Hello,

We equip spraying contractors who work small rice and vegetable plots, where a tractor leaves ruts and a man with a knapsack breathes the spray. We want a battery-powered multirotor that sprays crops from the air, about 200 a year.

It has to lift 5 kg of liquid, weigh 12 kg at take-off with that load, hover full for ten minutes and empty its tank in one such flight. The crews charge 22.2 V packs, and our field charging is planned on 1,350 W in the hover with a full tank. One pass should wet a strip at least 3 m wide. At full spray rate, left and right should differ by less than a tenth, even with the craft banked 20 degrees. If one motor stops, it must still come down level with the tank full.

With its rotors turning it may be 1.8 m across and 0.7 m high. For the road it must come apart with ordinary hand keys into pieces no longer than 0.9 m. Crews hurry, so no rotor may fit back in a place where it would turn the wrong way. They refill from a can and won't remove more than a cap. A full-tank landing at 0.5 m/s must not bend anything.

The liquids are water-based pesticides, some with solvents, and the work is wet and dusty.

We can pay €4,500 each, packs included. Your partner would build it: a small sheet-metal and machining shop that also does the assembly. It cannot cut carbon laminate, and the tooling money covers two simple moulds.

Regards

---

**Eight rotors inside 1.8 metres**

The failed motor decides the layout. A quadrotor that loses one motor can't stay level without spinning. With six alternating rotors, the balance of lift, tilt and yaw after a failure leaves the opposite rotor at zero thrust and four rotors at a quarter of the weight each, so nothing is left to steer with. With eight, the same balance puts at most 0.177 of the weight on any rotor. I expect to end near 12.8 kg, or 126 N, so that is 22 N, and I choose rotors that give 28 N. Eight it is.

The motors stand on a 1,200 mm circle with 17-inch (432 mm) propellers. Neighbouring axes are 1,200 × sin 22.5° = 459 mm apart, so the tips pass with 27 mm between them, and the width is 1,632 mm. Propeller size also sets the hover power. At 12 kg each rotor lifts 14.7 N, which takes 95 W of ideal power. With 0.65 for the propeller and 0.86 for motor and controller, eight need about 1,360 W. A 15-inch propeller would need 13 % more.

At 4,300 rpm that is 0.32 N m a rotor, against a motor rated 0.45 and 0.9 at peak. Full thrust asks about 0.62 N m, and flying home on seven about 0.49, which is over the rating but only for a landing; how long the windings bear it must be known before release. The drive is direct, so there is no reducer. The shaft runs in two 694 ball bearings, and a collar below them takes the 28 N of pull.

Two packs of 22.2 V and 7 Ah hold 311 Wh. At peak torque eight motors draw 256 A, or 128 A a pack, so each pack gets a 150 A plug and 8 AWG leads.

**Arms keyed by their rotors' sense**

Hinged arms look quicker to stow. Folded down, though, each would reach some 500 mm from the hub's rim, and the arm's axis is only 425 mm above the ground. Folded sideways, eight of them lie across one another. So the arms plug in.

Each is a bought carbon tube, 25 by 23 mm, cut and drilled by its supplier. At full thrust the bending where its inner sleeve ends is 28 N × 456 mm = 12.8 N m, and over a section modulus of 435 mm³ that is 29 MPa, low for such a tube. The sleeve backs the tube where it is clamped and pinned, and carries a three-pole plug and a dowel. The dowel finds a keyway in the hub's socket before the contacts meet. On clockwise arms dowel and socket are turned half round the arm's axis, so these arms, held upright, won't enter an anticlockwise place. A 4 mm detent pin stops the pull and one clamp screw takes out the play.

The hub is two 2 mm plates, with the sockets and rim clamps as its spacers. Carbon laminate would be lighter, but the shop can't cut it. A moulded or cast hub would use up tooling money. Lasered 6061 needs none and is as stiff as the laminate, at a cost in mass that I come back to. The motor mounts are built the same way, from two small plates and two milled clamps.

**A jug that hangs by its neck**

A tank in a cradle needs straps and a frame. I hang it instead by a flanged 80 mm neck from a cap screwed under the hub, and a two-piece collar draws the flange against a gasket. At 1 g sideways the full jug pulls with 54 N, 147 mm below the neck's root. That is 7.9 N m, and 0.9 MPa in the neck's 2 mm wall. The shoulder round it sees more, an estimated 5 MPa, and as a flat lid it would flex, so it is a 25 degree cone. A capped filler in the back lets the crew refill with the jug in place, and 5.1 litres stand under its lip.

The jug takes the first mould, a blow mould. Everything on the liquid's way from jug to disc is HDPE, acetal, stainless steel, rubber, PP or polyurethane hose, and no aluminium.

The legs are two hoops of 10 by 2 mm tube in 6061, bent soft and then aged. From the hub's clamp to the skid is 125 mm sideways. With 85 mm³ of section modulus and 240 MPa, a leg yields at about 160 N, five times its standing load. Foam round the skids gives 5.7 mm of stroke before metal lands.

**Even spray from a banking craft**

Five litres in ten minutes is 250 ml a minute for each of two heads. Pressure nozzles would have to make their drops from pump pressure and a fine hole. Spinning discs set the drop size by speed: a 45 mm disc at 10,000 rpm has a rim speed of 24 m/s. Bringing the liquid to that speed takes 0.0022 N m of the motor's 0.004, and the rest is for seal and air.

Heads under the hub would spray into the legs. Mine sit on 12 mm booms, 1,320 mm apart, 114 mm from the side rotors' axes, with their discs some 230 mm below the propellers, so that the downwash carries the drops. The disc has 48 teeth and twelve ribs. Machining 400 of those a year costs too much labour for this price, so it gets the second mould.

Banked 20 degrees, one head is 0.45 m lower, which is 0.044 bar. A 0.7 mm orifice at each head drops about 1.4 bar at full flow, so the height alone makes the heads differ by under 2 %. The pump, a bought 12 V diaphragm type, then delivers 1.3 W, or about 0.003 N m at 4,000 rpm against 0.01 rated. A strainer with a screw-on bowl sits in the clamp that holds it.

**Leads, assembly and service**

A distribution board between the hub plates feeds each arm through its own 50 A fuse, so a short stops one rotor. The leads run inside the arms to controllers on shelves beside the motors. The spray has its own 12 V, 9 A converter, enough for pump and discs all stalled at 7.8 A. The disc leads and hoses follow the rear legs into the booms.

The hub is built open: cap, sockets, clamps and board on the lower plate, then hoops, pump, boom clamps and skids. The upper plate closes it, and avionics, cover and mast follow. Arms are made aside and plugged in. Booms, heads, hoses and jug come next, then the packs, and the propellers last. On the road, the packs' plugs are parted first, as their leads lie over two of the pins; then pins and clamp screws free the arms. A boom leaves with its head once its tie on the leg is opened, its hose and plug are parted and its pinch screw is loosened.

**What holds and what doesn't**

- Take-off at 12 kg with 5 kg of liquid: missed. I count about 7.8 kg dry with leads, so 12.8 kg full. About 0.3 kg of the excess comes from plates in aluminium instead of carbon. At 12 kg it lifts 4.2 kg. Carbon plates, bought ready cut, bring it to 12.5 kg, and larger propellers on longer arms back to about 12.6 kg. Will you accept that, or fill 4.4 kg a flight?
- Liquid: met, 5.1 litres.
- 1,350 W in the hover: missed with a full tank, about 1,500 W at 12.8 kg. It needs the carbon plates and 19-inch propellers, whose tips pass with about 20 mm between them inside 1.8 m: 1,500 × (12.6/12.8)^1.5 × 17/19 = 1,310 W. It has to be worked out who supplies the plates, how their nuts hold without being pressed in, and where the throttle must be capped so that the larger propellers don't overload the motors. The power rests on assumed efficiencies, so it is to be measured.
- Ten minutes: to be tested. 1,500 W takes 250 of 311 Wh, which leaves little reserve.
- 22.2 V packs: met.
- One motor out: 22 N needed of 28 N; the controller's behaviour and the motors' heat at 0.49 N m are to be tested.
- Width 1,632 mm and height 605 mm: met. The 19-inch propellers take the width to about 1,800 mm, with nothing to spare.
- Pieces for the road: met. The longest is an arm with its propeller turned in line, 744 mm, or about 830 mm with a 19-inch one.
- Rotor in a wrong place: met by the keyed sockets for upright arms that keep their propellers on, and by the screws for a loose propeller. Not met for an arm held upside down: it enters a place of the other sense and would push down. Clockwise dowels and keyways must be turned a quarter round instead of half. With one screw spacing a loose propeller would fit motors of either sense, so anticlockwise ones have their screws 12 mm apart and clockwise ones 10 mm. On the wrong motor each hole is 1 mm out, and a screw has only 0.1 mm of play. That makes clockwise motors and propellers a special order.
- Refilling: met, one cap.
- Emptying in one flight, and the 3 m strip: to be tested.
- Left and right within a tenth: under 2 % from the height by calculation, to be tested. A bore 0.01 mm wider adds 3 %, so the two orifices must be paired by flow. At low spray rates the orifices lose their hold and the difference grows.
- Landing at 0.5 m/s: to be tested. I estimate that the legs take about 0.8 m/s, and a harder landing bends them.
- Pesticides: the polyurethane hose and the FKM seals are to be tested with your solvents. Ketones swell both, and would call for other materials.
- Wet and dust: to be tested. The power board is varnished and the disc motors have a shaft seal, but the rotor motors are open to the air, with bearings that are only shielded, and the cover's vents let mist in to the spray board. Sealed bearings and varnish on that board have to be added.
- €4,500: not costed. Bought tubes and drives, and only two moulds serve it; the carbon plates, the special motors and the fused packs add to it.

One more hazard is still open: the packs' feed to the rotors has no common fuse or cut-off, because either could drop the craft. The controller lands on low voltage, and the pack plugs are the only full disconnect. A short ahead of the arms' fuses could start a fire, so each pack is ordered with a slow 150 A fuse in its plus lead, under the pack's wrapping. It carries the 128 A of peak torque, and a short in an arm opens that arm's 50 A fuse first. If only one pack's fuse opens, the other pack can carry the hover's 1,500 / 22.2 = 68 A, but a short past the fuses, in a pack's lead or on the power board, draws on both packs, opens both fuses and drops the craft. Each feed therefore needs a blocking diode at the board, against a short in the other pack's lead, and the board's pack tracks need insulation beyond their varnish; neither is in the model yet. A pack without the fuse would fit as well, so a replacement has to be checked for it until a keyed plug keeps such packs out.

The model below still lacks the larger propellers and the carbon plates, and they hold it up unless you accept 1,500 W and 12.8 kg. The take-off mass waits for your answer as well. Whatever you answer, the quarter-turned dowels and keyways, the sealed bearings, the spray board's varnish, the diodes and the insulation must go in before release.

design.py (build123d, millimetres) builds the pieces and their assembly, and ends with product, the parts list, where each made piece names the folder of its shop programs. Its other words: bodies: what moves as one, the first standing still; joins: how the copies of a body hold; joints: a tree, each at 0 in the pose drawn; after: joints that move first; holds_by: the pair that keeps a setting, or hand, or load; stops: copies that meet at the end of a range; cables: drawn only; order: each copy with the way it comes from, and how far; show: about six seconds of the product at work; comes_out: pulls right out; carries: the load of its use; yearly: how many are made in a year; spec: the ratings, loads, sizes and flows of such a product; drives: what moves each axis; tools: tool points with their payload; balances: it walks, flies, swims or balances. Part 1 of 3:

FILE: design.py
"""Eight-rotor crop sprayer for 5 kg of liquid: x along the booms, y along the skids, z up."""

import math

from build123d import *


UP = (Align.CENTER, Align.CENTER, Align.MIN)
DOWN = (Align.CENTER, Align.CENTER, Align.MAX)
SIDES = (1, -1)

# Holes and edges
M3_HOLE = 3.2
M4_HOLE = 4.5
PRESS_NUT_HOLE = 4.2  # for a self-clinching nut M3
DOWEL_D = 2  # ISO 2338
DOWEL_SEAT = 1.98
DOWEL_PASS = 2.1
BARB_THREAD = 5  # M5 ports
PORT_DEPTH = 7.5
LEAD_IN = 0.4
GLUE_GAP = 0.05

# Hub
ARMS = 8
ARM_STEP = 360 / ARMS
ARM_Z = 425
PLATE_T = 2
HUB_R = 118
LOBE_W = 46
LOBE_END = 144
EAR_END = 176  # the lower plate's four long lobes carry the hoops
PLATE_CORNER = 8

# Openings of the hub plates and the arms' lock pins
WINDOW_D = 25
WINDOW_R = 96
PIN_R = 137
PIN_D = 4
PIN_HOLE = 4.1  # drilled in a jig
PIN_BALL_D = 2  # its spring holds it out under the lower plate
PIN_BALL_OUT = 0.4
PIN_BALL_DROP = 0.8
PIN_BUSH = (6, 4.5, 24)  # outside, bore, length: it keeps the arm's leads off the pin, and lets any arm be pinned in any socket of its sense
KEY_HOLE = 4.5
POWER_SLOT = (40, 33)
POWER_SLOT_Y = -40.5
SIGNAL_SLOT = (40, 10)
SIGNAL_SLOT_Y = 27
SLOT_CORNER = 3
FEED_HOLE = 12
FEED_AT = (-30, -6)
GROMMET_FLANGE = 2
STRIP_T = 1  # edge strip: its wall, and how far it laps the panel
STRIP_LAP = 1.5

# Arm tubes and their clamps
TUBE_D = 25
TUBE_WALL = 1
CLAMP_BORE = 25.1
CLAMP_W = 38
CLAMP_H = 29
MOUNT_CLAMP_H = 30  # the mount's screws end flush with their nuts, 2 under the bell
CLAMP_T = 7
CLAMP_CORNER = 1.5
CLAMP_SCREW_Y = 15.5
SLIT = 1
HUB_CLAMP_R = 126
RIM_SLIT_Z = 4
BLOCK_HOLE_L = 9.5  # M3 from both ends of sockets and rim clamps
BLOCK_THREAD_L = 7.5
MOUNT_DOWEL_L = 28  # through the outer clamp and the tube, it sets the rotor upright

# Arm sockets, connectors and sleeves
SOCKET_T = 12
SOCKET_WALL = 4
SOCKET_R = 81.5
PLUG_D = 14
PLUG_L = 9
PLUG_PIN_D = 3.5
PLUG_PIN_L = 6
PLUG_FLOAT = 0.15  # of each contact, so that none carries the arm
PLUG_SHOULDER = (16, 1.5)
PLUG_RECESS = (16.5, 1.6)
PLUG_KEY = (2, 8)  # width, and reach from the axis
POLES = [(4.2, -1), (-4.2, -1), (0, 4)]  # plus, minus, throttle
ARM_DOWEL_R = 10.3
ARM_DOWEL_L = 14
ARM_DOWEL_SEAT_L = 7.2
ARM_DOWEL_OUT = 7.5  # it finds the socket's keyway before the contacts meet
SOCKET_KEYWAY = 11.6
SLEEVE_D = 22.7  # leaves 0.15 for the epoxy
SLEEVE_BORE = 21
SLEEVE_L = 65
SLEEVE_END = 9
SLEEVE_FLANGE_D = 25  # the arm's journal in its socket
SLEEVE_FLANGE_T = 10
ARM_TRAVEL = 60
PIN_CLEAR = 34.5  # drawn so far, the pin frees its arm
PIN_TRAVEL = 42

BELLY_Z = ARM_Z - CLAMP_H / 2 - PLATE_T
DECK_Z = ARM_Z + CLAMP_H / 2 + PLATE_T
ARM_ROOT = SOCKET_R - SOCKET_T / 2 + SOCKET_WALL
TUBE_START = ARM_ROOT + SLEEVE_FLANGE_T

# Motor mounts
MOTOR_R = 600
MOUNT_L = 52
MOUNT_CLAMP_X = 21
MOUNT_CORNER = 3
TAIL_L = 100  # from the motor's axis to the end of the controller's shelf
TAIL_W = 26
FLOOR_T = 1.5
FLOOR_WINDOW = (28, 20)
SHAFT_HOLE = 11
LEAD_HOLE = 10
TUBE_STUB = 6
TUBE_L = MOTOR_R + MOUNT_CLAMP_X + CLAMP_T / 2 + TUBE_STUB - TUBE_START
MOUNT_TOP = MOUNT_CLAMP_H / 2 + PLATE_T
MOUNT_FLOOR = -MOUNT_CLAMP_H / 2 - FLOOR_T
ESC = (50, 26, 9)
ESC_X = -70
ESC_TIE_X = (-12, 8)
ESC_PLUG = (24, 14, 7)
ESC_PLUG_AT = (-26, -25, 0)
MOTOR_PLUG = (9, 16, 5)
MOTOR_PLUG_Z = 2.8
PHASE_Y = (-5, 0, 5)
PHASE_PIN_L = 5
TIE_W = 2.5
TIE_T = 1

# Rotor motor 5008 and propeller 17 x 5.8
BELL_D = 56
MOTOR_H = 21
MOTOR_BASE_D = 44
MOTOR_BASE_T = 3
MOTOR_PCD = 25  # four M3
MOTOR_THREAD_L = 4.5
STATOR_D = 50
STATOR_H = 8
STATOR_Z = 7
SLOTS = 24
MAGNETS = 28
MOTOR_SHAFT = 4
BEARING = (4, 11, 4)  # 694ZZ
BEARING_Z = (1, 11.5)
BEARING_TUBE_D = 14
PROP_D = 432
PROP_HUB_D = 22
PROP_HUB_T = 3
PROP_SCREW_X = {1: 6, -1: 5}  # by sense, so that no propeller fits a motor that turns it backwards
PROP_PLATE_D = 19
PROP_PLATE_T = 1.5
# radius, chord, thickness, blade angle, sweep, height
BLADE = [(7, 14, 2.2, 0, 0, 1.2), (18, 18, 2.4, 3, 0, 1.7), (33, 27, 2.8, 13, 0, 3.4), (55, 39, 3.2, 19, -1, 4), (80, 43, 3, 16, -2, 4),
         (115, 39, 2.6, 12, -2, 4), (150, 32, 2, 9, -2, 4), (185, 23, 1.6, 7, -1, 4), (206, 15, 1.2, 6, -1, 4), (PROP_D / 2, 6, 0.8, 6, -2, 4)]
BLADE_ANGLES = (72, 76, 69, 64, -22, 3, -36, -60)

# Top deck
VOLTS = 22.2
SPRAY_VOLTS = 12
PACK = (44, 150, 58)
PACK_X = 67
PAD_T = 5
PACK_PAD = (42, 124)
PAD_HOLE = 7.5
STRAP_W = 16
STRAP_T = 1.5
STRAP_Y = 30
STRAP_SLOT = (3, 18)
PACK_PLUG = (44, 25, 12)
PACK_PLUG_AT = (60, -103, DECK_Z + 19)
PACK_POLE_Y = 6.5
PACK_LEAD_D = 6.3  # 8 AWG
BALANCE_PLUG = (6, 18, 4)
BALANCE_PLUG_AT = (102, -70, DECK_Z + 32)
COVER_W = 86
COVER_L = 152
COVER_H = 49
COVER_T = 0.8
COVER_BEND = 1
COVER_RELIEF = 1.5
COVER_NOTCH = (42, 15)
AERIAL_NOTCH = (10, 27)
AERIAL_NOTCH_X = 26
VENT_D = 2.5
VENT_PITCH = 8
VENT_COLUMNS = 8
WALL_VENT_Z = (-10, -18, -26)
TOP_VENT_Y = (-69, -63)  # ahead of the deck's slots and the boards

# Avionics and boards
POST_L = 50
POST_X = 34
POST_Y = 68
CONTROLLER = (40, 40, 16)
MODULE = (18, 36, 10)
MODULE_AT = (31, -44)
CONVERTER = (18, 36, 15)
CONVERTER_AT = (-31, 20.5)
BOARD_T = 1.6
SPACER_H = 4
POWER_BOARD_R = 58
POWER_BOARD_HOLES = (84, 35)
ARM_PAD_R = 53
THROTTLE_PAD_R = 47
PACK_PLUS = (15.2, -29)  # the right pack's pads; the left one's are their mirror image
PACK_MINUS = (5, -29)
FEED_PITCH = 4
PACK_PAD_HOLE = 4.4
ARM_PAD_HOLE = 2.15
SPRAY_BOARD = (58, 34)
SPRAY_BOARD_Y = 56
SPRAY_BOARD_HOLES = (50, 26)
SPRAY_PLUG_X = (-4, 6, 16)  # left disc, pump, right disc
SPRAY_PLUG_Y = -12
SPRAY_SUPPLY_AT = (-15, -11)
SPRAY_SIGNAL_X = 25

# Mast and aerial
MAST_AT = (38, 96)
MAST_D = 4
MAST_L = 140
MAST_FOOT_D = 18
MAST_FOOT_T = 2.5
MAST_POST_D = 8
MAST_POST_H = 16
MAST_SEAT_Z = 6.5
MAST_DOWEL_X = 6.5  # keeps the compass's heading
MAST_DOWEL_L = 6
PUCK_D = 68
PUCK_H = 10
AERIAL_AT = (25, 106)
AERIAL_D = 5
AERIAL_H = 88
PUCK_Z = DECK_Z + 2 * MAST_SEAT_Z + MAST_L

# Landing gear
LEG_D = 10
LEG_WALL = 2
LEG_SPLAY = 15
HOOP_Y = 110
HOOP_CORNER_X = 140
HOOP_BEND = 30
HOOP_CLAMP = (8, 26)
SADDLE_H = 16
HOOP_CAP_H = 8
HOOP_CLAMP_X = 112
HOOP_SCREW_Y = 9
HANGER = (20, 26, 26)
HANGER_SLOT = (11.5, 22.5)
HANGER_SCREW_X = 5
CLAMP_GAP = 1
SKID_D = 12
SKID_WALL = 1
SKID_STRAIGHT = 126
SKID_BEND = 60
SKID_TURN_UP = 15
SKID_TIP = 34
FOAM_D = 28
FOAM_BORE = 11.5
TEE_W = 30
TEE_T = 7.5
TEE_UP = 24
TEE_DOWN = 7.5  # with its bevel, it leaves the foam 5.7 of stroke
TEE_BEVEL = 4
TEE_NECK = 16
TEE_HOLES = [(10, 10), (-10, 10)]
TEE_CORNER = 3

HOOP_Z = BELLY_Z - SADDLE_H - CLAMP_GAP / 2
SKID_Z = FOAM_D / 2

# Tank: its levels are measured from its floor
TANK_W = 145
TANK_L = 165
TANK_Z = 105
TANK_CORNER = 26
TANK_WALL = 2
TANK_DRAFT = 1
SHOULDER_H = 267  # at the neck; the cone keeps the full jug from swaying
SHOULDER_SLOPE = 25

# The tank's flanged neck, its cap, gasket and collar
NECK_D = 80
NECK_ROOT = 8
NECK_FLANGE_D = 90
CAP_TOP = 20
CAP_RIM = 2
CAP_SPIGOT = (75, 6)
CAP_LEAD_IN = 1
CAP_RECESS = 58
CAP_ROOF = 12
CAP_SCREW_R = 34
CAP_THREAD_L = 11.5
CAP_PORT_Z = -6.5
CAP_FLAT = 1
CAP_SEAT_D = 10
CAP_VENT_X = 14
GASKET_T = 2
GASKET_SET = 1.7  # as the collar squeezes it
GASKET_D = 89
GASKET_BORE = 74.5  # stretched over the spigot
PASSAGE = 3
CAP_PASSAGE = 4.2
COLLAR_D = 96
COLLAR_PLAY = 0.5
COLLAR_LIP = 2.5
COLLAR_TOP = 11.5
COLLAR_EAR = (7, 60)  # thickness, and reach from the axis
COLLAR_SCREW_Y = 55
COLLAR_CORNER = 3.5
NECK_TOP = BELLY_Z - CAP_TOP - GASKET_SET
COLLAR_Z = NECK_TOP - TANK_WALL
COLLAR_GROOVE = TANK_WALL + GASKET_SET + CAP_RIM - COLLAR_PLAY  # up to its 45 degree flank
COLLAR_SCREW_Z = (COLLAR_TOP - COLLAR_LIP) / 2

# The filler in the tank's back, with a trapezoidal thread 40 x 4; 5.1 litres stand under its lip
FILLER_AT = (0, 78, 240)
FILLER_RISE = 30
FILLER_D = 37
FILLER_L = 28
FILLER_ROOT = 3
FILLER_MOUTH = 33
FILLER_CREST = 40
FILLER_PITCH = 4
FILLER_TURNS = 2
FILLER_TIP = 1.2
FILLER_FLANKS = 30
FILLER_PLAY = 0.4
FILLER_THREAD_START = 11  # below the mouth
FILLER_CAP_D = 45
FILLER_CAP_T = 2
FILLER_SKIRT = 13
FILLER_GRIPS = 24
LINER_T = 2
LINER_SET = 1.7

# Pump and strainer
PUMP_Z = 361
PUMP_CAN_D = 28
PUMP_CAN_L = 66
PUMP_HEAD = (34, 30)
PUMP_END = 50
PUMP_PORT_Z = 7
PUMP_CLAMP_W = 26
PUMP_CLAMP_BORE = 28.1
PUMP_CLAMP_WALL = 3
PUMP_EAR = (16, 26)  # width, and depth below the pump's axis
PUMP_PINCH_Z = -22
PUMP_SCREW_DEPTH = 8.6
STRAINER_Y = -27  # from the pump's axis
STRAINER_HALF = 10
STRAINER_FACE = -14
STRAINER_IN_Z = 4
STRAINER_OUT_Z = 12
STRAINER_DEEP = 10
STRAINER_FEED_X = -5.2
BOWL_D = 18
BOWL_H = 32

# The strainer's inside
BOWL_THREAD = 14  # M14 x 1
BOWL_NECK = 8
BOWL_BORE = 9
BOWL_FLOOR = 3
BOWL_GROOVE = (11.8, 2)
BOWL_SEAT = 14.2
MESH_D = 6
MESH_L = 38.5
MESH_SEAT = (6.1, 6)  # in the bowl's floor: it keeps the mesh upright
MESH_FUNNEL = 5

# Hoses, and barbs for a bore of 4 mm
HOSE_D = 6
HOSE_BORE = 4
HOSE_BEND = 15
HOSE_IN_BOOM = 1  # above the boom's axis, over the leads
BARB_HEX_H = 4
BARB_D = 4.8
BARB_L = 14
CLIP_AT = 7  # from the shoulder, over the middle barb
HOSE_TEE = (12, 18)  # diameter, and length of an arm
TEE_AT = (0, 104, BELLY_Z - HOSE_TEE[0] / 2)
TEE_HUB = 5
TEE_EYE = 9
HOSE_LOOP_X = 82
PUMP_CLAMP_TOP = BELLY_Z - HANGER[2] - PUMP_Z

# Booms and atomizers
BOOM_D = 12
BOOM_WALL = 1
BOOM_RISE = 11.5
BOOM_Z = 193
BOOM_OFFSET = 13  # in front of the rear leg
BOOM_STUB = 7  # to the shoulder in its clamp
BOOM_SHOULDER_D = 10.5
BOOM_CLAMP_PLAY = 0.03  # both bores are reamed, so that the pinch screws close the stiff jaws
BOOM_CLAMP = 18
BOOM_CLAMP_REAR = 13
BOOM_CLAMP_FRONT = 27
LEG_PINCH_Y = 9
BOOM_PINCH_Y = -23
LEG_TIE_Z = 282
BOOM_PLUG = (22, 7, 6)
BOOM_PLUG_Z = 245
BOOM_PLUG_OFF = 13
HEAD_X = 660
HEAD_BOOM_Z = 55  # where the boom's line meets the head's axis
HEAD_BOOM_STOP = 2
BOOM_SEAT_D = 12.03
BOOM_SEAT_MOUTH = 13
FLANGE_D = 50
FLANGE_T = 3
HOUSING_D = 32
HOUSING_H = 55
HOUSING_DOME = 6
HOUSING_TAPER = 1.4
HOUSING_SEAT = (28.7, 4)
HOUSING_BORE = 26
HOUSING_ROOF = 44
LEAD_WELL = (9, 6)  # diameter and place of the motor lead's way
HEAD_SCREW_R = 20
HEAD_SCREW_ANGLES = (30, 150, 270)  # clear of the boom, for the key
BOOM_SCREW_AT = 5.5  # from the boom's end
BOOM_SCREW = (4, 10)
BOOM_SCREW_POINT = 1
BOOM_DIMPLE = 2.5  # the screw's cone seats in this hole, and stays within the boom's wall
HOSE_EXIT = 8  # closed round the hose with a bead of sealant
HOSE_EXIT_AT = (4, 0, 57)
HOSE_EXIT_DIP = 15
VALVE_X = 20.5
VALVE_FLATS = 6
VALVE_NOTCH = 9
VALVE_ORIFICE = 0.7  # meters its head: 1.4 bar at 250 ml a minute
VALVE_BODY_H = 8
BASE_H = 11
SPIGOT_D = 28.6
SPIGOT_H = 3
RECESS_D = 33
RECESS_H = 3
JET_D = 2
JET_DIP = 25

# The atomizer's drive
SEAL_D = 7
SEAL_H = 2
DISC_MOTOR_D = 24.4  # size 370
DISC_MOTOR_L = 31
DISC_MOTOR_Z = 8
DISC_MOTOR_POCKET = 25
DISC_MOTOR_SCREW_Y = 8.5
DISC_MOTOR_THREAD_L = 3.8
DISC_TERMINAL = (5, 4)
DISC_SHAFT = 2
DISC_SHAFT_L = 14
ARBOR_D = 8
ARBOR_TOP = 2
ARBOR_SET_Z = -3
SLINGER_D = 10
ARBOR_PILOT = 6
ARBOR_FLATS = 4.6  # they drive the disc
ARBOR_STUD_L = 6.3
ARBOR_RELIEF = 1.1
ARBOR_BORE_L = 11

# Spinning disc
DISC_D = 45
DISC_FLOOR_D = 18
DISC_Z = -17
DISC_RIM_Z = -1.5
DISC_WALL = 1.5
DISC_TEETH = 48
DISC_RIBS = 12
DISC_BORE = 6.2
DISC_FLATS = 4.8

DISC_SEAT_Z = DISC_Z + DISC_WALL
ARBOR_PILOT_Z = DISC_Z + 0.3
ARBOR_END = DISC_SEAT_Z - ARBOR_STUD_L
HOUSING_TOP = BASE_H + HOUSING_H


def sin(degrees):
    return math.sin(math.radians(degrees))


def cos(degrees):
    return math.cos(math.radians(degrees))


def tan(degrees):
    return math.tan(math.radians(degrees))


def polar(radius, angle, across=0):
    return (radius * cos(angle) - across * sin(angle), radius * sin(angle) + across * cos(angle))


def leg_x(z):
    return HOOP_CORNER_X + (HOOP_Z - z) * tan(LEG_SPLAY)


def facing(at, z_dir, x_dir=None):
    """The place at a point whose z axis points the given way."""
    return Plane(origin=Vector(at), z_dir=z_dir, x_dir=x_dir).location


def corners(size):
    return [(sx * size[0] / 2, sy * size[1] / 2) for sx in SIDES for sy in SIDES]


def bends(points, radius):
    """A run through the points with its corners rounded: each end of each straight, with its heading."""
    points = [Vector(p) for p in points]
    ways = [(b - a).normalized() for a, b in zip(points, points[1:])]
    marks = [(points[0], ways[0])]
    for corner, before, after in zip(points[1:], ways, ways[1:]):
        lead = radius * tan(before.get_angle(after) / 2)
        marks += [(corner - before * lead, before), (corner + after * lead, after)]
    return marks + [(points[-1], ways[-1])]


def bent_tube(points, radius, outside, bore):
    marks = bends(points, radius)
    with BuildPart() as tube:
        with BuildLine() as centre_line:
            for k, ((a, way), (b, _)) in enumerate(zip(marks, marks[1:])):
                TangentArc(a, b, tangent=way) if k % 2 else Line(a, b)
        with BuildSketch(Plane(origin=marks[0][0], z_dir=marks[0][1])):
            Circle(outside / 2)
            Circle(bore / 2, mode=Mode.SUBTRACT)
        sweep(path=centre_line.wire())
    return tube.part


def turned(profile):
    """A round piece about z from its half section of (radius, z)."""
    with BuildPart() as piece:
        with BuildSketch(Plane.XZ):
            Polygon(*profile, align=None)
        revolve(axis=Axis.Z)
    return piece.part


def ring(outside, bore, length):
    with BuildPart() as piece:
        Cylinder(outside / 2, length, align=UP)
        Cylinder(bore / 2, length, align=UP, mode=Mode.SUBTRACT)
    return piece.part


def drilled(at, along, d, depth, tap=0, tap_depth=0, sink=0):
    """What a 118 degree drill takes away, and the tap or the countersink after it."""
    mouth = [(tap / 2, 0), (tap / 2, tap_depth), (d / 2, tap_depth)] if tap else [(sink / 2, 0), (d / 2, (sink - d) / 2)] if sink else [(d / 2, 0)]
    return turned([(0, 0), *mouth, (d / 2, depth), (0, depth + d / 2 / tan(59))]).moved(facing(at, along))


def barb_port(at, along):
    return drilled(at, along, 4.2, PORT_DEPTH, BARB_THREAD, PORT_DEPTH - 1.5)


HUB_SCREWS = [polar(r, ARM_STEP * k, s * CLAMP_SCREW_Y) for k in range(ARMS) for r in (SOCKET_R, HUB_CLAMP_R) for s in SIDES]
CLAMP_SCREWS = [polar(HUB_CLAMP_R, ARM_STEP * k, CLAMP_SCREW_Y) for k in range(ARMS)]
DECK_SCREWS = [place for place in HUB_SCREWS if place not in CLAMP_SCREWS]
PIN_PLACES = [polar(PIN_R, ARM_STEP * k) for k in range(ARMS)]
PIN_BALL_AT = (0, (PIN_D - PIN_BALL_D) / 2 + PIN_BALL_OUT, BELLY_Z - DECK_Z - PIN_BALL_DROP)
HOOP_CLAMPS = [(sx * HOOP_CLAMP_X, sy * HOOP_Y) for sy in SIDES for sx in SIDES]
HOOP_SCREWS = [(x, y + s * HOOP_SCREW_Y) for x, y in HOOP_CLAMPS for s in SIDES]
HANGER_HOLES = corners((2 * HANGER_SCREW_X, 2 * HOOP_SCREW_Y))
HANGER_SCREWS = [(x, y - HOOP_Y) for x, y in HANGER_HOLES]
CAP_SCREWS = [polar(CAP_SCREW_R, 45 + 90 * k) for k in range(4)]
TEE_EYES = [(s * TEE_EYE, -TEE_EYE) for s in SIDES]
HOSE_TEE_SCREWS = [(x + TEE_AT[0], y + TEE_AT[1]) for x, y in TEE_EYES]
MAST_DOWEL_AT = (MAST_AT[0] + MAST_DOWEL_X, MAST_AT[1])
POSTS = corners((2 * POST_X, 2 * POST_Y))
SPRAY_BOARD_SCREWS = [(x, y + SPRAY_BOARD_Y) for x, y in corners(SPRAY_BOARD_HOLES)]
MOUNT_SCREWS = corners((2 * MOUNT_CLAMP_X, 2 * CLAMP_SCREW_Y))
MOTOR_SCREWS = [polar(MOTOR_PCD / 2, 45 + 90 * k) for k in range(4)]
WINDOWS = [polar(WINDOW_R, ARM_STEP * (k + 0.5)) for k in range(ARMS)]
LEAD_WINDOWS = [WINDOWS[k] for k in (1, 2, 6)]  # right disc, left disc, pump
PACK_PADS = [(s * x, y) for s in SIDES for x, y in (PACK_PLUS, PACK_MINUS)]
SKID_X = leg_x(SKID_Z)
BOOM_X = leg_x(BOOM_Z)
BOOM_Y = HOOP_Y - BOOM_OFFSET
HEAD_Z = BOOM_Z + (HEAD_X - BOOM_X) * tan(BOOM_RISE) - HEAD_BOOM_Z
BOOM_L = BOOM_STUB + (HEAD_X - BOOM_X) / cos(BOOM_RISE) - HEAD_BOOM_STOP
LEG_END_Z = SKID_Z + (SKID_D / 2 + 1) * cos(LEG_SPLAY)
HOOP_POINTS = [(x, 0, z - HOOP_Z) for x, z in [(-leg_x(LEG_END_Z), LEG_END_Z), (-HOOP_CORNER_X, HOOP_Z), (HOOP_CORNER_X, HOOP_Z), (leg_x(LEG_END_Z), LEG_END_Z)]]
SKID_LEAD = SKID_BEND * tan(SKID_TURN_UP / 2)
SKID_KNEE = (0, SKID_STRAIGHT + SKID_LEAD, 0)
SKID_END = (0, SKID_KNEE[1] + (SKID_LEAD + SKID_TIP) * cos(SKID_TURN_UP), (SKID_LEAD + SKID_TIP) * sin(SKID_TURN_UP))
SKID_POINTS = [(0, -SKID_END[1], SKID_END[2]), (0, -SKID_KNEE[1], 0), SKID_KNEE, SKID_END]
FOAM_L = 2 * HOOP_Y - TEE_W - 1
BOOM_WAY = Vector(cos(BOOM_RISE), 0, sin(BOOM_RISE))
HOSE_EXIT_WAY = Vector(cos(HOSE_EXIT_DIP), 0, -sin(HOSE_EXIT_DIP))
BOOM_MOUTH = Vector(0, 0, HEAD_BOOM_Z) - BOOM_WAY * FLANGE_D / 2
BOOM_UP = Vector(-sin(BOOM_RISE), 0, cos(BOOM_RISE))
BOOM_SCREW_ON = Vector(0, 0, HEAD_BOOM_Z) - BOOM_WAY * (HEAD_BOOM_STOP + BOOM_SCREW_AT)
BOOM_SCREW_HOLE = (BOOM_SCREW_ON + BOOM_UP * 13, -BOOM_UP, 3.3, 9.5)
BOOM_DIMPLE_HOLE = (Vector(0, BOOM_D / 2, BOOM_L - BOOM_SCREW_AT), Vector(0, -1, 0), BOOM_DIMPLE, BOOM_D / 4)
BOOM_SEAT_L = FLANGE_D / 2 - HEAD_BOOM_STOP + 0.5
HOUSING_HOLES = [  # mouth, way, diameter, depth
    (BOOM_MOUTH, BOOM_WAY, BOOM_D - 2 * BOOM_WALL, FLANGE_D / 2 + 4),
    (BOOM_MOUTH, BOOM_WAY, BOOM_SEAT_MOUTH, FLANGE_D / 2 - 13.5),
    (HOSE_EXIT_WAY * HOUSING_D / 2 + HOSE_EXIT_AT, -HOSE_EXIT_WAY, HOSE_EXIT, HOUSING_D / 2),
    (Vector(LEAD_WELL[1], 0, HOUSING_ROOF), Vector(0, 0, 1), LEAD_WELL[0], HEAD_BOOM_Z - HOUSING_ROOF)]
JET_WAY = Vector(cos(JET_DIP), 0, sin(JET_DIP))
JET_AT = Vector(RECESS_D / 2 - RECESS_H / 2 * tan(JET_DIP), 0, RECESS_H / 2)
JET_L = 5
FILLER_WAY = Vector(0, cos(FILLER_RISE), sin(FILLER_RISE))
FILLER = facing(FILLER_WAY * FILLER_L + FILLER_AT, FILLER_WAY, (1, 0, 0))  # its mouth, on the tank


# ---------------------------------------------------------------- hub

def hub_outline(ears):
    with BuildSketch() as outline:
        Circle(HUB_R)
        with PolarLocations(LOBE_END / 2, ARMS):
            Rectangle(LOBE_END, LOBE_W)
        if ears:
            with PolarLocations(EAR_END / 2, 4, ARM_STEP):
                Rectangle(EAR_END, LOBE_W)
        fillet(outline.vertices(), PLATE_CORNER)
    return outline.sketch


def make_lower_plate():
    with BuildPart() as plate:
        extrude(hub_outline(ears=True), PLATE_T)
        with BuildSketch():
            with Locations(*corners(POWER_BOARD_HOLES), *HOSE_TEE_SCREWS):
                Circle(PRESS_NUT_HOLE / 2)
            with Locations(*PIN_PLACES):
                Circle(PIN_HOLE / 2)
            with Locations(*HUB_SCREWS, *HOOP_SCREWS, *HANGER_SCREWS):
                Circle(M3_HOLE / 2)
            with Locations(*CAP_SCREWS):
                Circle(M4_HOLE / 2)
            with Locations(*WINDOWS):
                Circle(WINDOW_D / 2)
        extrude(amount=PLATE_T, mode=Mode.SUBTRACT)
    return plate.part


def make_upper_plate():
    with BuildPart() as plate:
        extrude(hub_outline(ears=False), PLATE_T)
        with BuildSketch():
            with Locations(*HUB_SCREWS, *POSTS, MAST_AT, AERIAL_AT):
                Circle(M3_HOLE / 2)
            with Locations(*SPRAY_BOARD_SCREWS):
                Circle(PRESS_NUT_HOLE / 2)
            with Locations(*PIN_PLACES):
                Circle(PIN_HOLE / 2)
            with Locations(*HANGER_SCREWS):  # a key reaches the pump hanger's screws from above
                Circle(KEY_HOLE / 2)
            with Locations(MAST_DOWEL_AT):
                Circle(DOWEL_PASS / 2)
            with Locations(FEED_AT):
                Circle(FEED_HOLE / 2)
            with Locations((0, POWER_SLOT_Y)):
                RectangleRounded(*POWER_SLOT, SLOT_CORNER)
            with Locations((0, SIGNAL_SLOT_Y)):
                RectangleRounded(*SIGNAL_SLOT, SLOT_CORNER)
            for x in (PACK_X - (PACK[0] + STRAP_T) / 2, PACK_X + (PACK[0] + STRAP_T) / 2):
                with Locations(*corners((2 * x, 2 * STRAP_Y))):
                    SlotOverall(STRAP_SLOT[1] + STRAP_SLOT[0], STRAP_SLOT[0], rotation=90)
        extrude(amount=PLATE_T, mode=Mode.SUBTRACT)
    return plate.part


def make_grommet(hole, bore, outside):
    """In a hub plate, whose top is at z = 0"""
    half = [(bore / 2, GROMMET_FLANGE), (outside / 2 - 0.8, GROMMET_FLANGE), (outside / 2, GROMMET_FLANGE - 0.8), (outside / 2, 0), (hole / 2, 0)]
    return turned(half + [(r, -PLATE_T - z) for r, z in reversed(half)])


def make_edge_strip(size, panel, notch=False):
    """Lines a slot, or a notch that is open at y = 0, in a panel whose face is at z = 0"""
    width, length = size[0], 2 * size[1] if notch else size[1]
    with BuildPart() as strip:
        with BuildSketch(Plane.XY.offset(STRIP_T)):
            RectangleRounded(width + 2 * STRIP_LAP, length + 2 * STRIP_LAP, SLOT_CORNER + STRIP_LAP)
            RectangleRounded(width - 2 * STRIP_T, length - 2 * STRIP_T, SLOT_CORNER - STRIP_T, mode=Mode.SUBTRACT)
        extrude(amount=-panel - 2 * STRIP_T)
        with BuildSketch():
            Rectangle(2 * width, 2 * length)
            RectangleRounded(width, length, SLOT_CORNER, mode=Mode.SUBTRACT)
        extrude(amount=-panel, mode=Mode.SUBTRACT)
        if notch:
            split(bisect_by=Plane.XZ, keep=Keep.BOTTOM)
    return strip.part


def slit_ring(height, slit_z):
    """For a 25 mm tube along x; the screw on the +y side draws it shut."""
    with BuildPart() as clamp:
        with BuildSketch(Plane.YZ):
            RectangleRounded(CLAMP_W, height, CLAMP_CORNER)
            Circle(CLAMP_BORE / 2, mode=Mode.SUBTRACT)
        extrude(amount=CLAMP_T / 2, both=True)
        chamfer(clamp.edges().filter_by(GeomType.CIRCLE).group_by(SortBy.RADIUS)[-1], LEAD_IN)
        with Locations((0, CLAMP_W / 2, slit_z)):
            Box(CLAMP_T, CLAMP_W / 2, SLIT, mode=Mode.SUBTRACT)
    return clamp.part


def block_hole(side, end):
    """Tapped for a screw through the upper (end 1) or the lower hub plate."""
    return drilled((0, side * CLAMP_SCREW_Y, end * CLAMP_H / 2), (0, 0, -end), 2.5, BLOCK_HOLE_L, 3, BLOCK_THREAD_L)


def make_rim_clamp():
    with BuildPart() as clamp:
        add(slit_ring(CLAMP_H, RIM_SLIT_Z))
        for end in SIDES:
            add(block_hole(-1, end), mode=Mode.SUBTRACT)
        with Locations((0, CLAMP_SCREW_Y, RIM_SLIT_Z)):
            Cylinder(M3_HOLE / 2, CLAMP_H, align=UP, mode=Mode.SUBTRACT)
            Cylinder(1.5, CLAMP_H, align=DOWN, mode=Mode.SUBTRACT)
    return clamp.part


def make_arm_socket():
    """Takes the arm's root and carries its receptacle; one keyway clocks both"""
    seat = SOCKET_T - SOCKET_WALL
    with BuildPart() as socket:
        with BuildSketch(Plane.YZ):
            RectangleRounded(CLAMP_W, CLAMP_H, CLAMP_CORNER)
            Circle(PLUG_D / 2, mode=Mode.SUBTRACT)
            Rectangle(SOCKET_KEYWAY, DOWEL_PASS, align=(Align.MIN, Align.CENTER), mode=Mode.SUBTRACT)
        extrude(amount=SOCKET_T / 2, both=True)
        with Locations(Plane.YZ.offset(SOCKET_T / 2)):
            Hole(CLAMP_BORE / 2, seat)
            Hole(PLUG_RECESS[0] / 2, seat + PLUG_RECESS[1])
        chamfer(socket.edges().filter_by(GeomType.CIRCLE).group_by(SortBy.RADIUS)[-1].sort_by(Axis.X)[-1], LEAD_IN)
        for side in SIDES:
            for end in SIDES:
                add(block_hole(side, end), mode=Mode.SUBTRACT)
    return socket.part


def connector_body():
    """From the arm's end face at z = 0 toward +z; its shoulder takes the push of mating, and its key lies on +x."""
    (shoulder, thick), back, (key, reach) = PLUG_SHOULDER, PLUG_RECESS[1], PLUG_KEY
    r = PLUG_D / 2 - GLUE_GAP
    with BuildPart() as body:
        add(turned([(0, back - thick), (shoulder / 2, back - thick), (shoulder / 2, back), (r, back), (r, PLUG_L - LEAD_IN), (r - LEAD_IN, PLUG_L), (0, PLUG_L)]))
        with Locations((0, 0, back)):
            Box(reach - 0.1, key, PLUG_L - back - 1, align=(Align.MIN, Align.CENTER, Align.MIN))
    return body.part


def make_receptacle():
    """Its solder cups lie toward -z."""
    with BuildPart() as body:
        add(connector_body(), rotation=(180, 0, 0))
        with Locations(*POLES):
            Hole(PLUG_PIN_D / 2 + PLUG_FLOAT, PLUG_PIN_L + 0.5)
    return body.part


def make_arm_plug():
    with BuildPart() as body:
        add(connector_body())
        with Locations(*[(x, y, -PLUG_PIN_L) for x, y in POLES]):
            Cylinder(PLUG_PIN_D / 2, PLUG_PIN_L + 1, align=UP)
        chamfer(body.edges().group_by(Axis.Z)[0], 0.6)
    return body.part


def make_lock_pin():
    """z = 0 is the deck; the ball's spring and the staked rim of its pocket are left out"""
    r, grip = PIN_D / 2, DECK_Z - BELLY_Z
    with BuildPart() as pin:
        add(turned([(0, 6), (4, 6), (4.5, 5.5), (4.5, 4.5), (2.5, 3), (2.5, 1.5), (4, 1), (4, 0), (r, 0), (r, -grip - 4), (r - 0.7, -grip - 5), (0, -grip - 5)]))
        with Locations(facing((0, 0, PIN_BALL_AT[2]), (0, 1, 0))):
            Cylinder(PIN_BALL_D / 2 + 0.02, r, align=UP, mode=Mode.SUBTRACT)
    return pin.part


def make_pin_ball():
    with BuildPart() as ball:
        Sphere(PIN_BALL_D / 2)
    return ball.part


# ---------------------------------------------------------------- arms

def make_arm_tube():
    """Along z from its root; local y is the arm's up."""
    with BuildPart() as tube:
        add(ring(TUBE_D, TUBE_D - 2 * TUBE_WALL, TUBE_L))
        for radius, d in ((PIN_R, PIN_BUSH[0] + 2 * GLUE_GAP), (MOTOR_R + MOUNT_CLAMP_X, DOWEL_D + GLUE_GAP)):
            with Locations(facing((0, 0, radius - TUBE_START), (0, 1, 0))):
                Hole(d / 2, TUBE_D)
        with Locations(facing((0, 0, MOTOR_R - TUBE_START), (-1, 0, 0))):
            Cylinder(LEAD_HOLE / 2, TUBE_D, align=UP, mode=Mode.SUBTRACT)
    return tube.part


def make_arm_sleeve():
    """Bonded into the tube's root, it backs the clamp and the lock pin, and holds plug and dowel"""
    r, flange, (recess, deep) = SLEEVE_D / 2, SLEEVE_FLANGE_D / 2, PLUG_RECESS
    with BuildPart() as sleeve:
        add(turned([(recess / 2, 0), (flange - 0.8, 0), (flange, 0.8), (flange, SLEEVE_FLANGE_T), (r, SLEEVE_FLANGE_T), (r, SLEEVE_L - LEAD_IN), (r - LEAD_IN, SLEEVE_L),
                    (SLEEVE_BORE / 2, SLEEVE_L), (SLEEVE_BORE / 2, SLEEVE_END), (PLUG_D / 2, SLEEVE_END), (PLUG_D / 2, deep), (recess / 2, deep)]))
        Box(PLUG_KEY[1], DOWEL_PASS, SLEEVE_END, align=(Align.MIN, Align.CENTER, Align.MIN), mode=Mode.SUBTRACT)
        add(drilled((ARM_DOWEL_R, 0, 0), (0, 0, 1), DOWEL_SEAT, ARM_DOWEL_SEAT_L), mode=Mode.SUBTRACT)
        with Locations(facing((0, 0, PIN_R - ARM_ROOT), (0, 1, 0))):
            Hole(PIN_BUSH[0] / 2 + GLUE_GAP, TUBE_D)
    return sleeve.part


def make_tube_clamp():
    with BuildPart() as clamp:
        add(slit_ring(MOUNT_CLAMP_H, 0))
        with Locations(*[(0, s * CLAMP_SCREW_Y) for s in SIDES]):
            Hole(M3_HOLE / 2)
        Hole(DOWEL_SEAT / 2)
    return clamp.part


def make_arm_grommet():
    """Bent to the wall of a tube that lies along x; its own axis is +y"""
    r = TUBE_D / 2
    with BuildPart() as grommet:
        with BuildSketch(Plane.YZ):
            Circle(r + GROMMET_FLANGE)
            Circle(r - TUBE_WALL - GROMMET_FLANGE, mode=Mode.SUBTRACT)
        extrude(amount=LEAD_HOLE, both=True)
        Cylinder(LEAD_HOLE / 2 + 2, TUBE_D, rotation=(-90, 0, 0), align=UP, mode=Mode.INTERSECT)
        fillet(grommet.edges().filter_by(GeomType.BSPLINE), 0.9 * GROMMET_FLANGE)
        with BuildPart(mode=Mode.SUBTRACT):
            with Locations(facing((-TUBE_D / 2, 0, 0), (1, 0, 0))):
                add(ring(TUBE_D, TUBE_D - 2 * TUBE_WALL, TUBE_D))
            Cylinder(LEAD_HOLE / 2, TUBE_D, rotation=(-90, 0, 0), align=UP, mode=Mode.SUBTRACT)
        Cylinder(LEAD_HOLE / 2 - 1.5, TUBE_D, rotation=(-90, 0, 0), align=UP, mode=Mode.SUBTRACT)
    return grommet.part


def make_tube_plug(outside, wall):
    """Its three thin ribs stand 0.3 over the tube's bore."""
    r = outside / 2 - wall
    ribs = [point for z in (-2, -4, -6) for point in ((r - 0.7, z), (r + 0.3, z), (r + 0.3, z - 0.3), (r - 0.7, z - 0.9))]
    return turned([(0, 1.5), (outside / 2 - 0.7, 1.5), (outside / 2, 0.8), (outside / 2, 0), (r - 0.7, 0), *ribs, (r - 0.7, -8), (r - 1.7, -8), (r - 1.7, 0), (0, 0)])


def make_motor_plate():
    with BuildPart() as plate:
        with BuildSketch() as outline:
            Rectangle(MOUNT_L, CLAMP_W + 2)
            with Locations((-TAIL_L / 2, 0)):
                Rectangle(TAIL_L, TAIL_W)
            fillet(outline.vertices(), MOUNT_CORNER)
            Circle(SHAFT_HOLE / 2, mode=Mode.SUBTRACT)
            with Locations(*MOTOR_SCREWS):
                Circle(M3_HOLE / 2, mode=Mode.SUBTRACT)
            with Locations(*MOUNT_SCREWS):
                Circle(PRESS_NUT_HOLE / 2, mode=Mode.SUBTRACT)
            with Locations((ESC_X, 0)):
                SlotOverall(ESC[0] - 10, TAIL_W - 12, mode=Mode.SUBTRACT)  # air to the controller's underside
        extrude(amount=PLATE_T)
    return plate.part


def make_floor_plate():
    with BuildPart() as plate:
        with BuildSketch():
            RectangleRounded(MOUNT_L, CLAMP_W + 2, MOUNT_CORNER)
            RectangleRounded(*FLOOR_WINDOW, 5, mode=Mode.SUBTRACT)
            with Locations(*MOUNT_SCREWS):
                Circle(M3_HOLE / 2, mode=Mode.SUBTRACT)
        extrude(amount=FLOOR_T)
    return plate.part


def make_motor_base():
    with BuildPart() as base:
        with BuildSketch():
            Circle(MOTOR_BASE_D / 2)
            with PolarLocations(MOTOR_BASE_D / 2 - 7, 4):
                Circle(4.5, mode=Mode.SUBTRACT)
        extrude(amount=MOTOR_BASE_T)
        Cylinder(BEARING_TUBE_D / 2, BEARING_Z[1] + BEARING[2], align=UP)
        with Locations(*MOTOR_SCREWS):
            Cylinder(3, MOTOR_THREAD_L, align=UP)
            Hole(1.5)
        Hole(BEARING[1] / 2 - 1)
        Cylinder(BEARING[1] / 2, BEARING_Z[0] + BEARING[2], align=UP, mode=Mode.SUBTRACT)
        with Locations((0, 0, BEARING_Z[1])):
            Cylinder(BEARING[1] / 2, BEARING[2], align=UP, mode=Mode.SUBTRACT)
    return base.part


def make_motor_stator():
    with BuildPart() as stator:
        with BuildSketch(Plane.XY.offset(STATOR_Z)):
            Circle(14)
            with PolarLocations(STATOR_D / 2 - 1.2, SLOTS):
                Rectangle(2, 5)  # pole shoes
            Circle(BEARING_TUBE_D / 2, mode=Mode.SUBTRACT)
        extrude(amount=STATOR_H)
        with BuildSketch(Plane.XY.offset(STATOR_Z - 2)):
            with PolarLocations(0, SLOTS):
                Polygon((13.5, -1.5), (23, -2.7), (23, 2.7), (13.5, 1.5), align=None)  # coils
        extrude(amount=STATOR_H + 4)
    return stator.part


def make_motor_bearing():
    bore, outside, width = BEARING[0] / 2, BEARING[1] / 2, BEARING[2]
    shield = [(bore, 0), (bore + 1, 0), (bore + 1, 0.3), (outside - 1, 0.3), (outside - 1, 0), (outside, 0)]
    return turned(shield + [(r, width - z) for r, z in reversed(shield)])


def make_motor_bell(sense):
    r, top = BELL_D / 2, MOTOR_H - 1
    with BuildPart() as bell:
        add(turned([(MOTOR_SHAFT / 2, MOTOR_H), (9, MOTOR_H), (9, top), (r - 1.2, top), (r, top - 1.2), (r, 3.5), (r - 1, 3.5), (r - 1, top - 2), (9, top - 2), (9, 16), (3, 16),
                    (3, BEARING_Z[1] + BEARING[2] + 0.05), (MOTOR_SHAFT / 2, BEARING_Z[1] + BEARING[2] + 0.05)]))
        with BuildSketch(Plane.XY.offset(STATOR_Z - 0.5)):
            with PolarLocations(r - 1.7, MAGNETS):
                Rectangle(2, 4.4)  # magnets
        extrude(amount=STATOR_H + 1)
        with BuildSketch(Plane.XY.offset(top - 2)):
            with PolarLocations(18, 6, 30):
                RectangleRounded(11, 10, 3)  # cooling windows
        extrude(amount=2, mode=Mode.SUBTRACT)
        with Locations(*[(s * PROP_SCREW_X[sense], 0, MOTOR_H) for s in SIDES]):
            Cylinder(1.5, 5, align=DOWN, mode=Mode.SUBTRACT)
    return bell.part


def make_motor_shaft():
    r, journal, shoulder = MOTOR_SHAFT / 2, MOTOR_SHAFT / 2 - 0.02, BEARING_Z[1] + BEARING[2] + 0.05
    return turned([(0, -0.5), (3, -0.5), (3, BEARING_Z[0] - 0.05), (journal, BEARING_Z[0] - 0.05), (journal, shoulder), (r, shoulder), (r, MOTOR_H + 4), (r - 0.5, MOTOR_H + 4.5), (0, MOTOR_H + 4.5)])


def make_propeller(sense):
    """sense 1 turns anticlockwise seen from above, -1 clockwise."""
    with BuildPart() as blade:
        for radius, chord, thick, angle, sweep_back, height in BLADE:
            with BuildSketch(Plane.YZ.offset(radius)):
                with BuildLine():
                    place = Pos(sense * sweep_back, height) * Rot(0, 0, sense * angle)
                    for rise in ((0.5, 0.72, 0.55), (-0.25, -0.28, -0.1)):  # back and face of the aerofoil
                        spots = [(0.5, 0), (0.4, rise[0]), (0.15, rise[1]), (-0.17, rise[2]), (-0.5, 0)]
                        Spline(*[(place * Pos(sense * u * chord, v * thick)).position for u, v in spots], tangents=None)
                make_face()
        loft()
    with BuildPart() as propeller:
        Cylinder(PROP_HUB_D / 2, PROP_HUB_T, align=UP)
        with PolarLocations(0, 2):
            add(blade.part)
        Hole(MOTOR_SHAFT / 2 + 0.05)
        with Locations(*[(s * PROP_SCREW_X[sense], 0) for s in SIDES]):
            Hole(M3_HOLE / 2)
    return propeller.part


def make_propeller_plate():
    with BuildPart() as plate:
        with BuildSketch():
            Circle(PROP_PLATE_D / 2)
            Circle(M4_HOLE / 2, mode=Mode.SUBTRACT)
            with Locations(*[(s * (PROP_SCREW_X[1] + PROP_SCREW_X[-1]) / 2, 0) for s in SIDES]):  # its slots take either spacing
                SlotOverall(M3_HOLE + PROP_SCREW_X[1] - PROP_SCREW_X[-1], M3_HOLE, mode=Mode.SUBTRACT)
        extrude(amount=PROP_PLATE_T)
    return plate.part


def make_speed_controller():
    length, width, height = ESC
    with BuildPart() as esc:
        with Locations((5, 0)):
            Box(length - 10, width, height, align=UP)
        fillet(esc.edges().filter_by(Axis.X), 1.5)
        with Locations(*[facing((-length / 2, s * 6, height / 2 + 0.5), (1, 0, 0)) for s in SIDES]):
            Cylinder(4, 11, align=UP)  # capacitors
        with Locations(*[(5, y, height) for y in (-7.5, -2.5, 2.5, 7.5)]):
            Box(length - 14, 2, 3, mode=Mode.SUBTRACT)  # heat sink
        with Locations(*[facing((length / 2, y, MOTOR_PLUG_Z), (1, 0, 0)) for y in PHASE_Y]):
            Hole(PLUG_PIN_D / 2, PHASE_PIN_L + 0.5)  # the motor's socket
    return esc.part


def make_motor_plug():
    """Along x; its face at x = 0 meets the controller"""
    with BuildPart() as plug:
        Box(*MOTOR_PLUG, align=(Align.MIN, Align.CENTER, Align.CENTER))
        chamfer(plug.edges().filter_by(Axis.X).group_by(Axis.Y)[0], 1.2)
        with Locations(*[facing((0, y, 0), (-1, 0, 0)) for y in PHASE_Y]):
            Cylinder(PLUG_PIN_D / 2, PHASE_PIN_L, align=UP)
    return plug.part


def make_controller_tie():
    """Round the controller and its shelf."""
    width, height = TAIL_W, ESC[2] + PLATE_T
    with BuildPart() as tie:
        with BuildSketch(Plane.YZ):
            RectangleRounded(width + 2 * TIE_T, height + 2 * TIE_T, TIE_T)
            Rectangle(width, height, mode=Mode.SUBTRACT)
        extrude(amount=TIE_W / 2, both=True)
        with Locations((0, 8, height / 2)):
            Box(4.7, 5, 3.6, align=UP)
    return tie.part


# ---------------------------------------------------------------- top deck

def make_battery():
    with BuildPart() as pack:
        Box(*PACK, align=UP)
        fillet(pack.edges(), 4)
    return pack.part


def make_battery_pad():
    """Under a pack, clear of the socket screws' heads"""
    with BuildPart() as pad:
        with BuildSketch():
            RectangleRounded(*PACK_PAD, 4)
            with Locations(*[(x - PACK_X, y) for x, y in HUB_SCREWS if abs(x - PACK_X) < PACK_PAD[0] / 2 and abs(y) < PACK_PAD[1] / 2]):
                Circle(PAD_HOLE / 2, mode=Mode.SUBTRACT)
        extrude(amount=PAD_T)
    return pad.part


def make_controller_pad():
    with BuildPart() as pad:
        with BuildSketch():
            RectangleRounded(CONTROLLER[0] - 2, CONTROLLER[1] - 2, 3)
        extrude(amount=PAD_T)
    return pad.part


def make_strap():
    """Round a pack and through the upper plate; z = 0 is the deck."""
    top = PAD_T + PACK[2]
    with BuildPart() as strap:
        with BuildSketch(Plane.XZ) as band:
            with Locations((0, (top - PLATE_T) / 2)):
                Rectangle(PACK[0] + 2 * STRAP_T, top + PLATE_T + 2 * STRAP_T)
                Rectangle(PACK[0], top + PLATE_T, mode=Mode.SUBTRACT)
            levels = band.vertices().group_by(Axis.Y)
            fillet(levels[-1], 4 + STRAP_T)
            fillet(band.vertices().filter_by(lambda v: abs(v.Y - top) < 0.01), 4)
            fillet(band.vertices().group_by(Axis.Y)[0], STRAP_T)
        extrude(amount=STRAP_W / 2, both=True)
        with Locations((0, 0, top + STRAP_T)):
            Box(PACK[0] - 14, STRAP_W, STRAP_T, align=UP)  # the hook-and-loop lap
    return strap.part


def make_lead_plug(size):
    """A keyed plug between leads, along x; it is one piece with its socket here"""
    length, width, height = size
    with BuildPart() as plug:
        with BuildSketch(Plane.YZ) as section:
            Rectangle(width, height)
            chamfer(section.vertices().group_by(Axis.X)[0], 0.3 * height)
        extrude(amount=length / 2, both=True)
        with Locations(*[(share * length, 0, s * height / 2) for share in (-0.35, -0.25, 0, 0.25, 0.35) for s in SIDES]):
            Box(0.03 * length, width, 0.1 * height, mode=Mode.SUBTRACT)  # grips and the seam
    return plug.part


def make_cover():
    """Folded box over the avionics; z = 0 is the underside of its top."""
    fold = COVER_T + COVER_BEND
    with BuildPart() as cover:
        with BuildSketch():
            Rectangle(COVER_W - 2 * fold, COVER_L - 2 * fold)
        extrude(amount=COVER_T)
        for plane, across, along in ((Plane.XZ, COVER_W, COVER_L), (Plane.YZ, COVER_L, COVER_W)):
            with BuildSketch(plane) as channel:
                with Locations((0, COVER_T)):
                    Rectangle(across, COVER_H, align=(Align.CENTER, Align.MAX))
                Rectangle(across - 2 * COVER_T, COVER_H, align=(Align.CENTER, Align.MAX), mode=Mode.SUBTRACT)
                fillet(channel.vertices().group_by(Axis.Y)[-2], COVER_BEND)
                fillet(channel.vertices().group_by(Axis.Y)[-1], fold)
            extrude(amount=along / 2 - fold, both=True)
        with Locations(*[(x, y, COVER_T) for x, y in corners((COVER_W, COVER_L))]):
            Box(2 * (fold + COVER_RELIEF), 2 * (fold + COVER_RELIEF), 2 * (fold + COVER_RELIEF), mode=Mode.SUBTRACT)
        with Locations(*POSTS):
            Hole(M3_HOLE / 2)
        with Locations(*[(0, y) for y in TOP_VENT_Y]):
            with GridLocations(VENT_PITCH, 0, VENT_COLUMNS, 1):
                Hole(VENT_D / 2)
        with BuildSketch(Plane.XZ):  # front wall
            with Locations(*[(0, z) for z in WALL_VENT_Z]):
                with GridLocations(VENT_PITCH, 0, VENT_COLUMNS, 1):
                    Circle(VENT_D / 2)
            with Locations((0, COVER_T - COVER_H)):
                RectangleRounded(COVER_NOTCH[0], 2 * COVER_NOTCH[1], SLOT_CORNER)
        extrude(amount=COVER_L, mode=Mode.SUBTRACT)
        with BuildSketch(Plane.XZ):  # rear wall
            with Locations((AERIAL_NOTCH_X, COVER_T - COVER_H)):
                RectangleRounded(AERIAL_NOTCH[0], 2 * AERIAL_NOTCH[1], SLOT_CORNER)
        extrude(amount=-COVER_L, mode=Mode.SUBTRACT)
    return cover.part


def make_module(size):
    """A cased board with its plugs along the +y end."""
    with BuildPart() as case:
        Box(*size, align=UP)
        fillet(case.edges().filter_by(Axis.Z), 2)
        chamfer(case.edges().group_by(Axis.Z)[-1], 0.8)
        with Locations((0, size[1] / 2 - 5, size[2])):
            Box(size[0] - 6, 3, 4, mode=Mode.SUBTRACT)
    return case.part

def make_power_board():
    with BuildPart() as board:
        with BuildSketch():
            RegularPolygon(POWER_BOARD_R, ARMS, major_radius=False, rotation=ARM_STEP / 2)
            with Locations(*corners(POWER_BOARD_HOLES)):
                Circle(M3_HOLE / 2, mode=Mode.SUBTRACT)
            with Locations(*PACK_PADS):
                Circle(PACK_PAD_HOLE / 2, mode=Mode.SUBTRACT)
            with Locations(*[polar(ARM_PAD_R, ARM_STEP * k, across) for k in range(ARMS) for across, _ in POLES[:2]]):
                Circle(ARM_PAD_HOLE / 2, mode=Mode.SUBTRACT)
        extrude(amount=BOARD_T)
    return board.part


def make_spray_board():
    with BuildPart() as board:
        with BuildSketch():
            Rectangle(*SPRAY_BOARD)
            with Locations(*corners(SPRAY_BOARD_HOLES)):
                Circle(M3_HOLE / 2, mode=Mode.SUBTRACT)
        extrude(amount=BOARD_T)
    return board.part


def make_mast():
    with BuildPart() as mast:
        Cylinder(MAST_D / 2, MAST_L, align=UP)
    return mast.part


def make_mast_fitting():
    """Foot of the mast and, upside down, seat of the puck."""
    foot, post, bore = MAST_FOOT_D / 2, MAST_POST_D / 2, MAST_D / 2 + GLUE_GAP
    with BuildPart() as fitting:
        add(turned([(1.5, 0), (foot, 0), (foot, MAST_FOOT_T - 1), (post, MAST_FOOT_T + 2), (post, MAST_POST_H - 1), (post - 1, MAST_POST_H), (bore, MAST_POST_H), (bore, MAST_SEAT_Z), (1.5, MAST_SEAT_Z)]))
        with Locations((MAST_DOWEL_X, 0)):
            Hole(DOWEL_SEAT / 2)
    return fitting.part


def make_puck():
    with BuildPart() as puck:
        Cylinder(PUCK_D / 2, PUCK_H, align=UP)
        fillet(puck.edges().sort_by(Axis.Z)[-1], 5)
        fillet(puck.edges().sort_by(Axis.Z)[0], 2.5)
    return puck.part


def make_aerial():
    r = AERIAL_D / 2
    return turned([(0, AERIAL_H), (r - 1, AERIAL_H), (r, AERIAL_H - 1), (r, 14), (3.5, 12), (3.5, 0), (1.5, 0), (1.5, 6), (0, 6)])


# ---------------------------------------------------------------- landing gear

def make_hoop():
    return bent_tube(HOOP_POINTS, HOOP_BEND, LEG_D, LEG_D - 2 * LEG_WALL)


def hoop_clamp_half(height, hole):
    """The hoop lies along x at z = 0."""
    with BuildPart() as half:
        with Locations((0, 0, -CLAMP_GAP / 2)):
            Box(*HOOP_CLAMP, height, align=DOWN)
        Cylinder(LEG_D / 2, HOOP_CLAMP[0], rotation=(0, 90, 0), mode=Mode.SUBTRACT)
        with Locations(*[(0, s * HOOP_SCREW_Y) for s in SIDES]):
            Hole(hole / 2)
    return half.part


def make_hoop_saddle():
    return hoop_clamp_half(SADDLE_H, 3)


def make_hoop_cap():
    return hoop_clamp_half(HOOP_CAP_H, M3_HOLE)


def make_pump_hanger():
    """Straddles the front hoop; z = 0 meets the lower plate."""
    width, depth = HANGER_SLOT
    with BuildPart() as hanger:
        Box(*HANGER, align=DOWN)
        with BuildSketch(Plane.YZ):
            SlotOverall(2 * depth, width, rotation=90)
        extrude(amount=HANGER[0] / 2, both=True, mode=Mode.SUBTRACT)
        with Locations(*HANGER_HOLES):
            Hole(M3_HOLE / 2)
    return hanger.part


def make_skid():
    return bent_tube(SKID_POINTS, SKID_BEND, SKID_D, SKID_D - 2 * SKID_WALL)


def tee_outline():
    with BuildSketch() as outline:
        right = [(TEE_W / 2, -TEE_DOWN), (TEE_W / 2, TEE_UP - 10), (TEE_NECK / 2, TEE_UP)]
        Polygon(*right, *[(-x, y) for x, y in reversed(right)], align=None)
        fillet(outline.vertices().filter_by(lambda v: v.Y > 0), TEE_CORNER)
    return outline.sketch


def tee_half(hole):
    """The skid lies along x, the leg along y, both at z = 0."""
    with BuildPart() as half:
        with BuildSketch(Plane.XY.offset(-CLAMP_GAP / 2)):
            add(tee_outline())
            with Locations(*TEE_HOLES):
                Circle(hole / 2, mode=Mode.SUBTRACT)
        extrude(amount=-TEE_T)
        chamfer(half.edges().group_by(Axis.Y)[0].sort_by(Axis.Z)[0], TEE_BEVEL)
        Cylinder(SKID_D / 2, TEE_W, rotation=(0, 90, 0), mode=Mode.SUBTRACT)
        Cylinder(LEG_D / 2, TEE_UP, rotation=(-90, 0, 0), align=UP, mode=Mode.SUBTRACT)
    return half.part


def make_outer_tee():
    return tee_half(M3_HOLE)


def make_inner_tee():
    return tee_half(3)


def make_skid_foam():
    with BuildPart() as foam:
        add(ring(FOAM_D, FOAM_BORE, FOAM_L))
        fillet(foam.edges().filter_by(GeomType.CIRCLE).group_by(SortBy.RADIUS)[-1], 3)
    return foam.part


def make_tip_foam():
    with BuildPart() as foam:
        add(bent_tube([(0, SKID_STRAIGHT - 0.5, 0), SKID_KNEE, SKID_END], SKID_BEND, FOAM_D, FOAM_BORE))
        fillet(foam.faces().filter_by(GeomType.PLANE).sort_by(Axis.Y)[-1].outer_wire().edges(), 4)
    return foam.part


# ---------------------------------------------------------------- tank, pump and strainer

def on_filler(edge, radius):
    """Whether an edge lies where the filler of that radius leaves the jug."""
    spots = [Plane(FILLER).to_local_coords(edge @ u) for u in (0, 0.5, 1)]
    return all(abs(math.hypot(p.X, p.Y) - radius) < 0.05 and abs(p.Z + FILLER_L) < 10 for p in spots)


def jug(inset, neck_top):
    """The tank's outer form, or the room inside it; it is parted at x = 0."""
    neck, rim = NECK_D / 2 - inset, SHOULDER_H + inset * tan(SHOULDER_SLOPE) - inset / cos(SHOULDER_SLOPE)
    with BuildPart() as form:
        with BuildSketch(Plane.YZ):
            with Locations((0, inset)):
                Rectangle(TANK_L - 2 * inset, neck_top + 10, align=(Align.CENTER, Align.MIN))
        extrude(amount=TANK_W / 2 - inset, both=True, taper=TANK_DRAFT)
        with BuildSketch(Plane.YZ) as shoulder:
            Polygon((0, 0), (TANK_L, 0), (TANK_L, rim - (TANK_L - neck) * tan(SHOULDER_SLOPE)), (neck, rim), (neck, neck_top), (0, neck_top), align=None)
            fillet(shoulder.vertices().filter_by(lambda v: abs(v.Y - rim) < 0.01), NECK_ROOT + inset)
        revolve(axis=Axis.Z, mode=Mode.INTERSECT)
        fillet(form.edges().filter_by(lambda edge: abs(edge.center().X) > 1 and edge.center().Z < rim - 5), TANK_CORNER - inset)
        with Locations(FILLER * Pos(0, 0, -inset)):
            Cylinder(FILLER_D / 2 - inset, 2 * FILLER_L, align=DOWN)
        fillet(form.edges().filter_by(lambda edge: on_filler(edge, FILLER_D / 2 - inset)), FILLER_ROOT + inset)
    return form.part
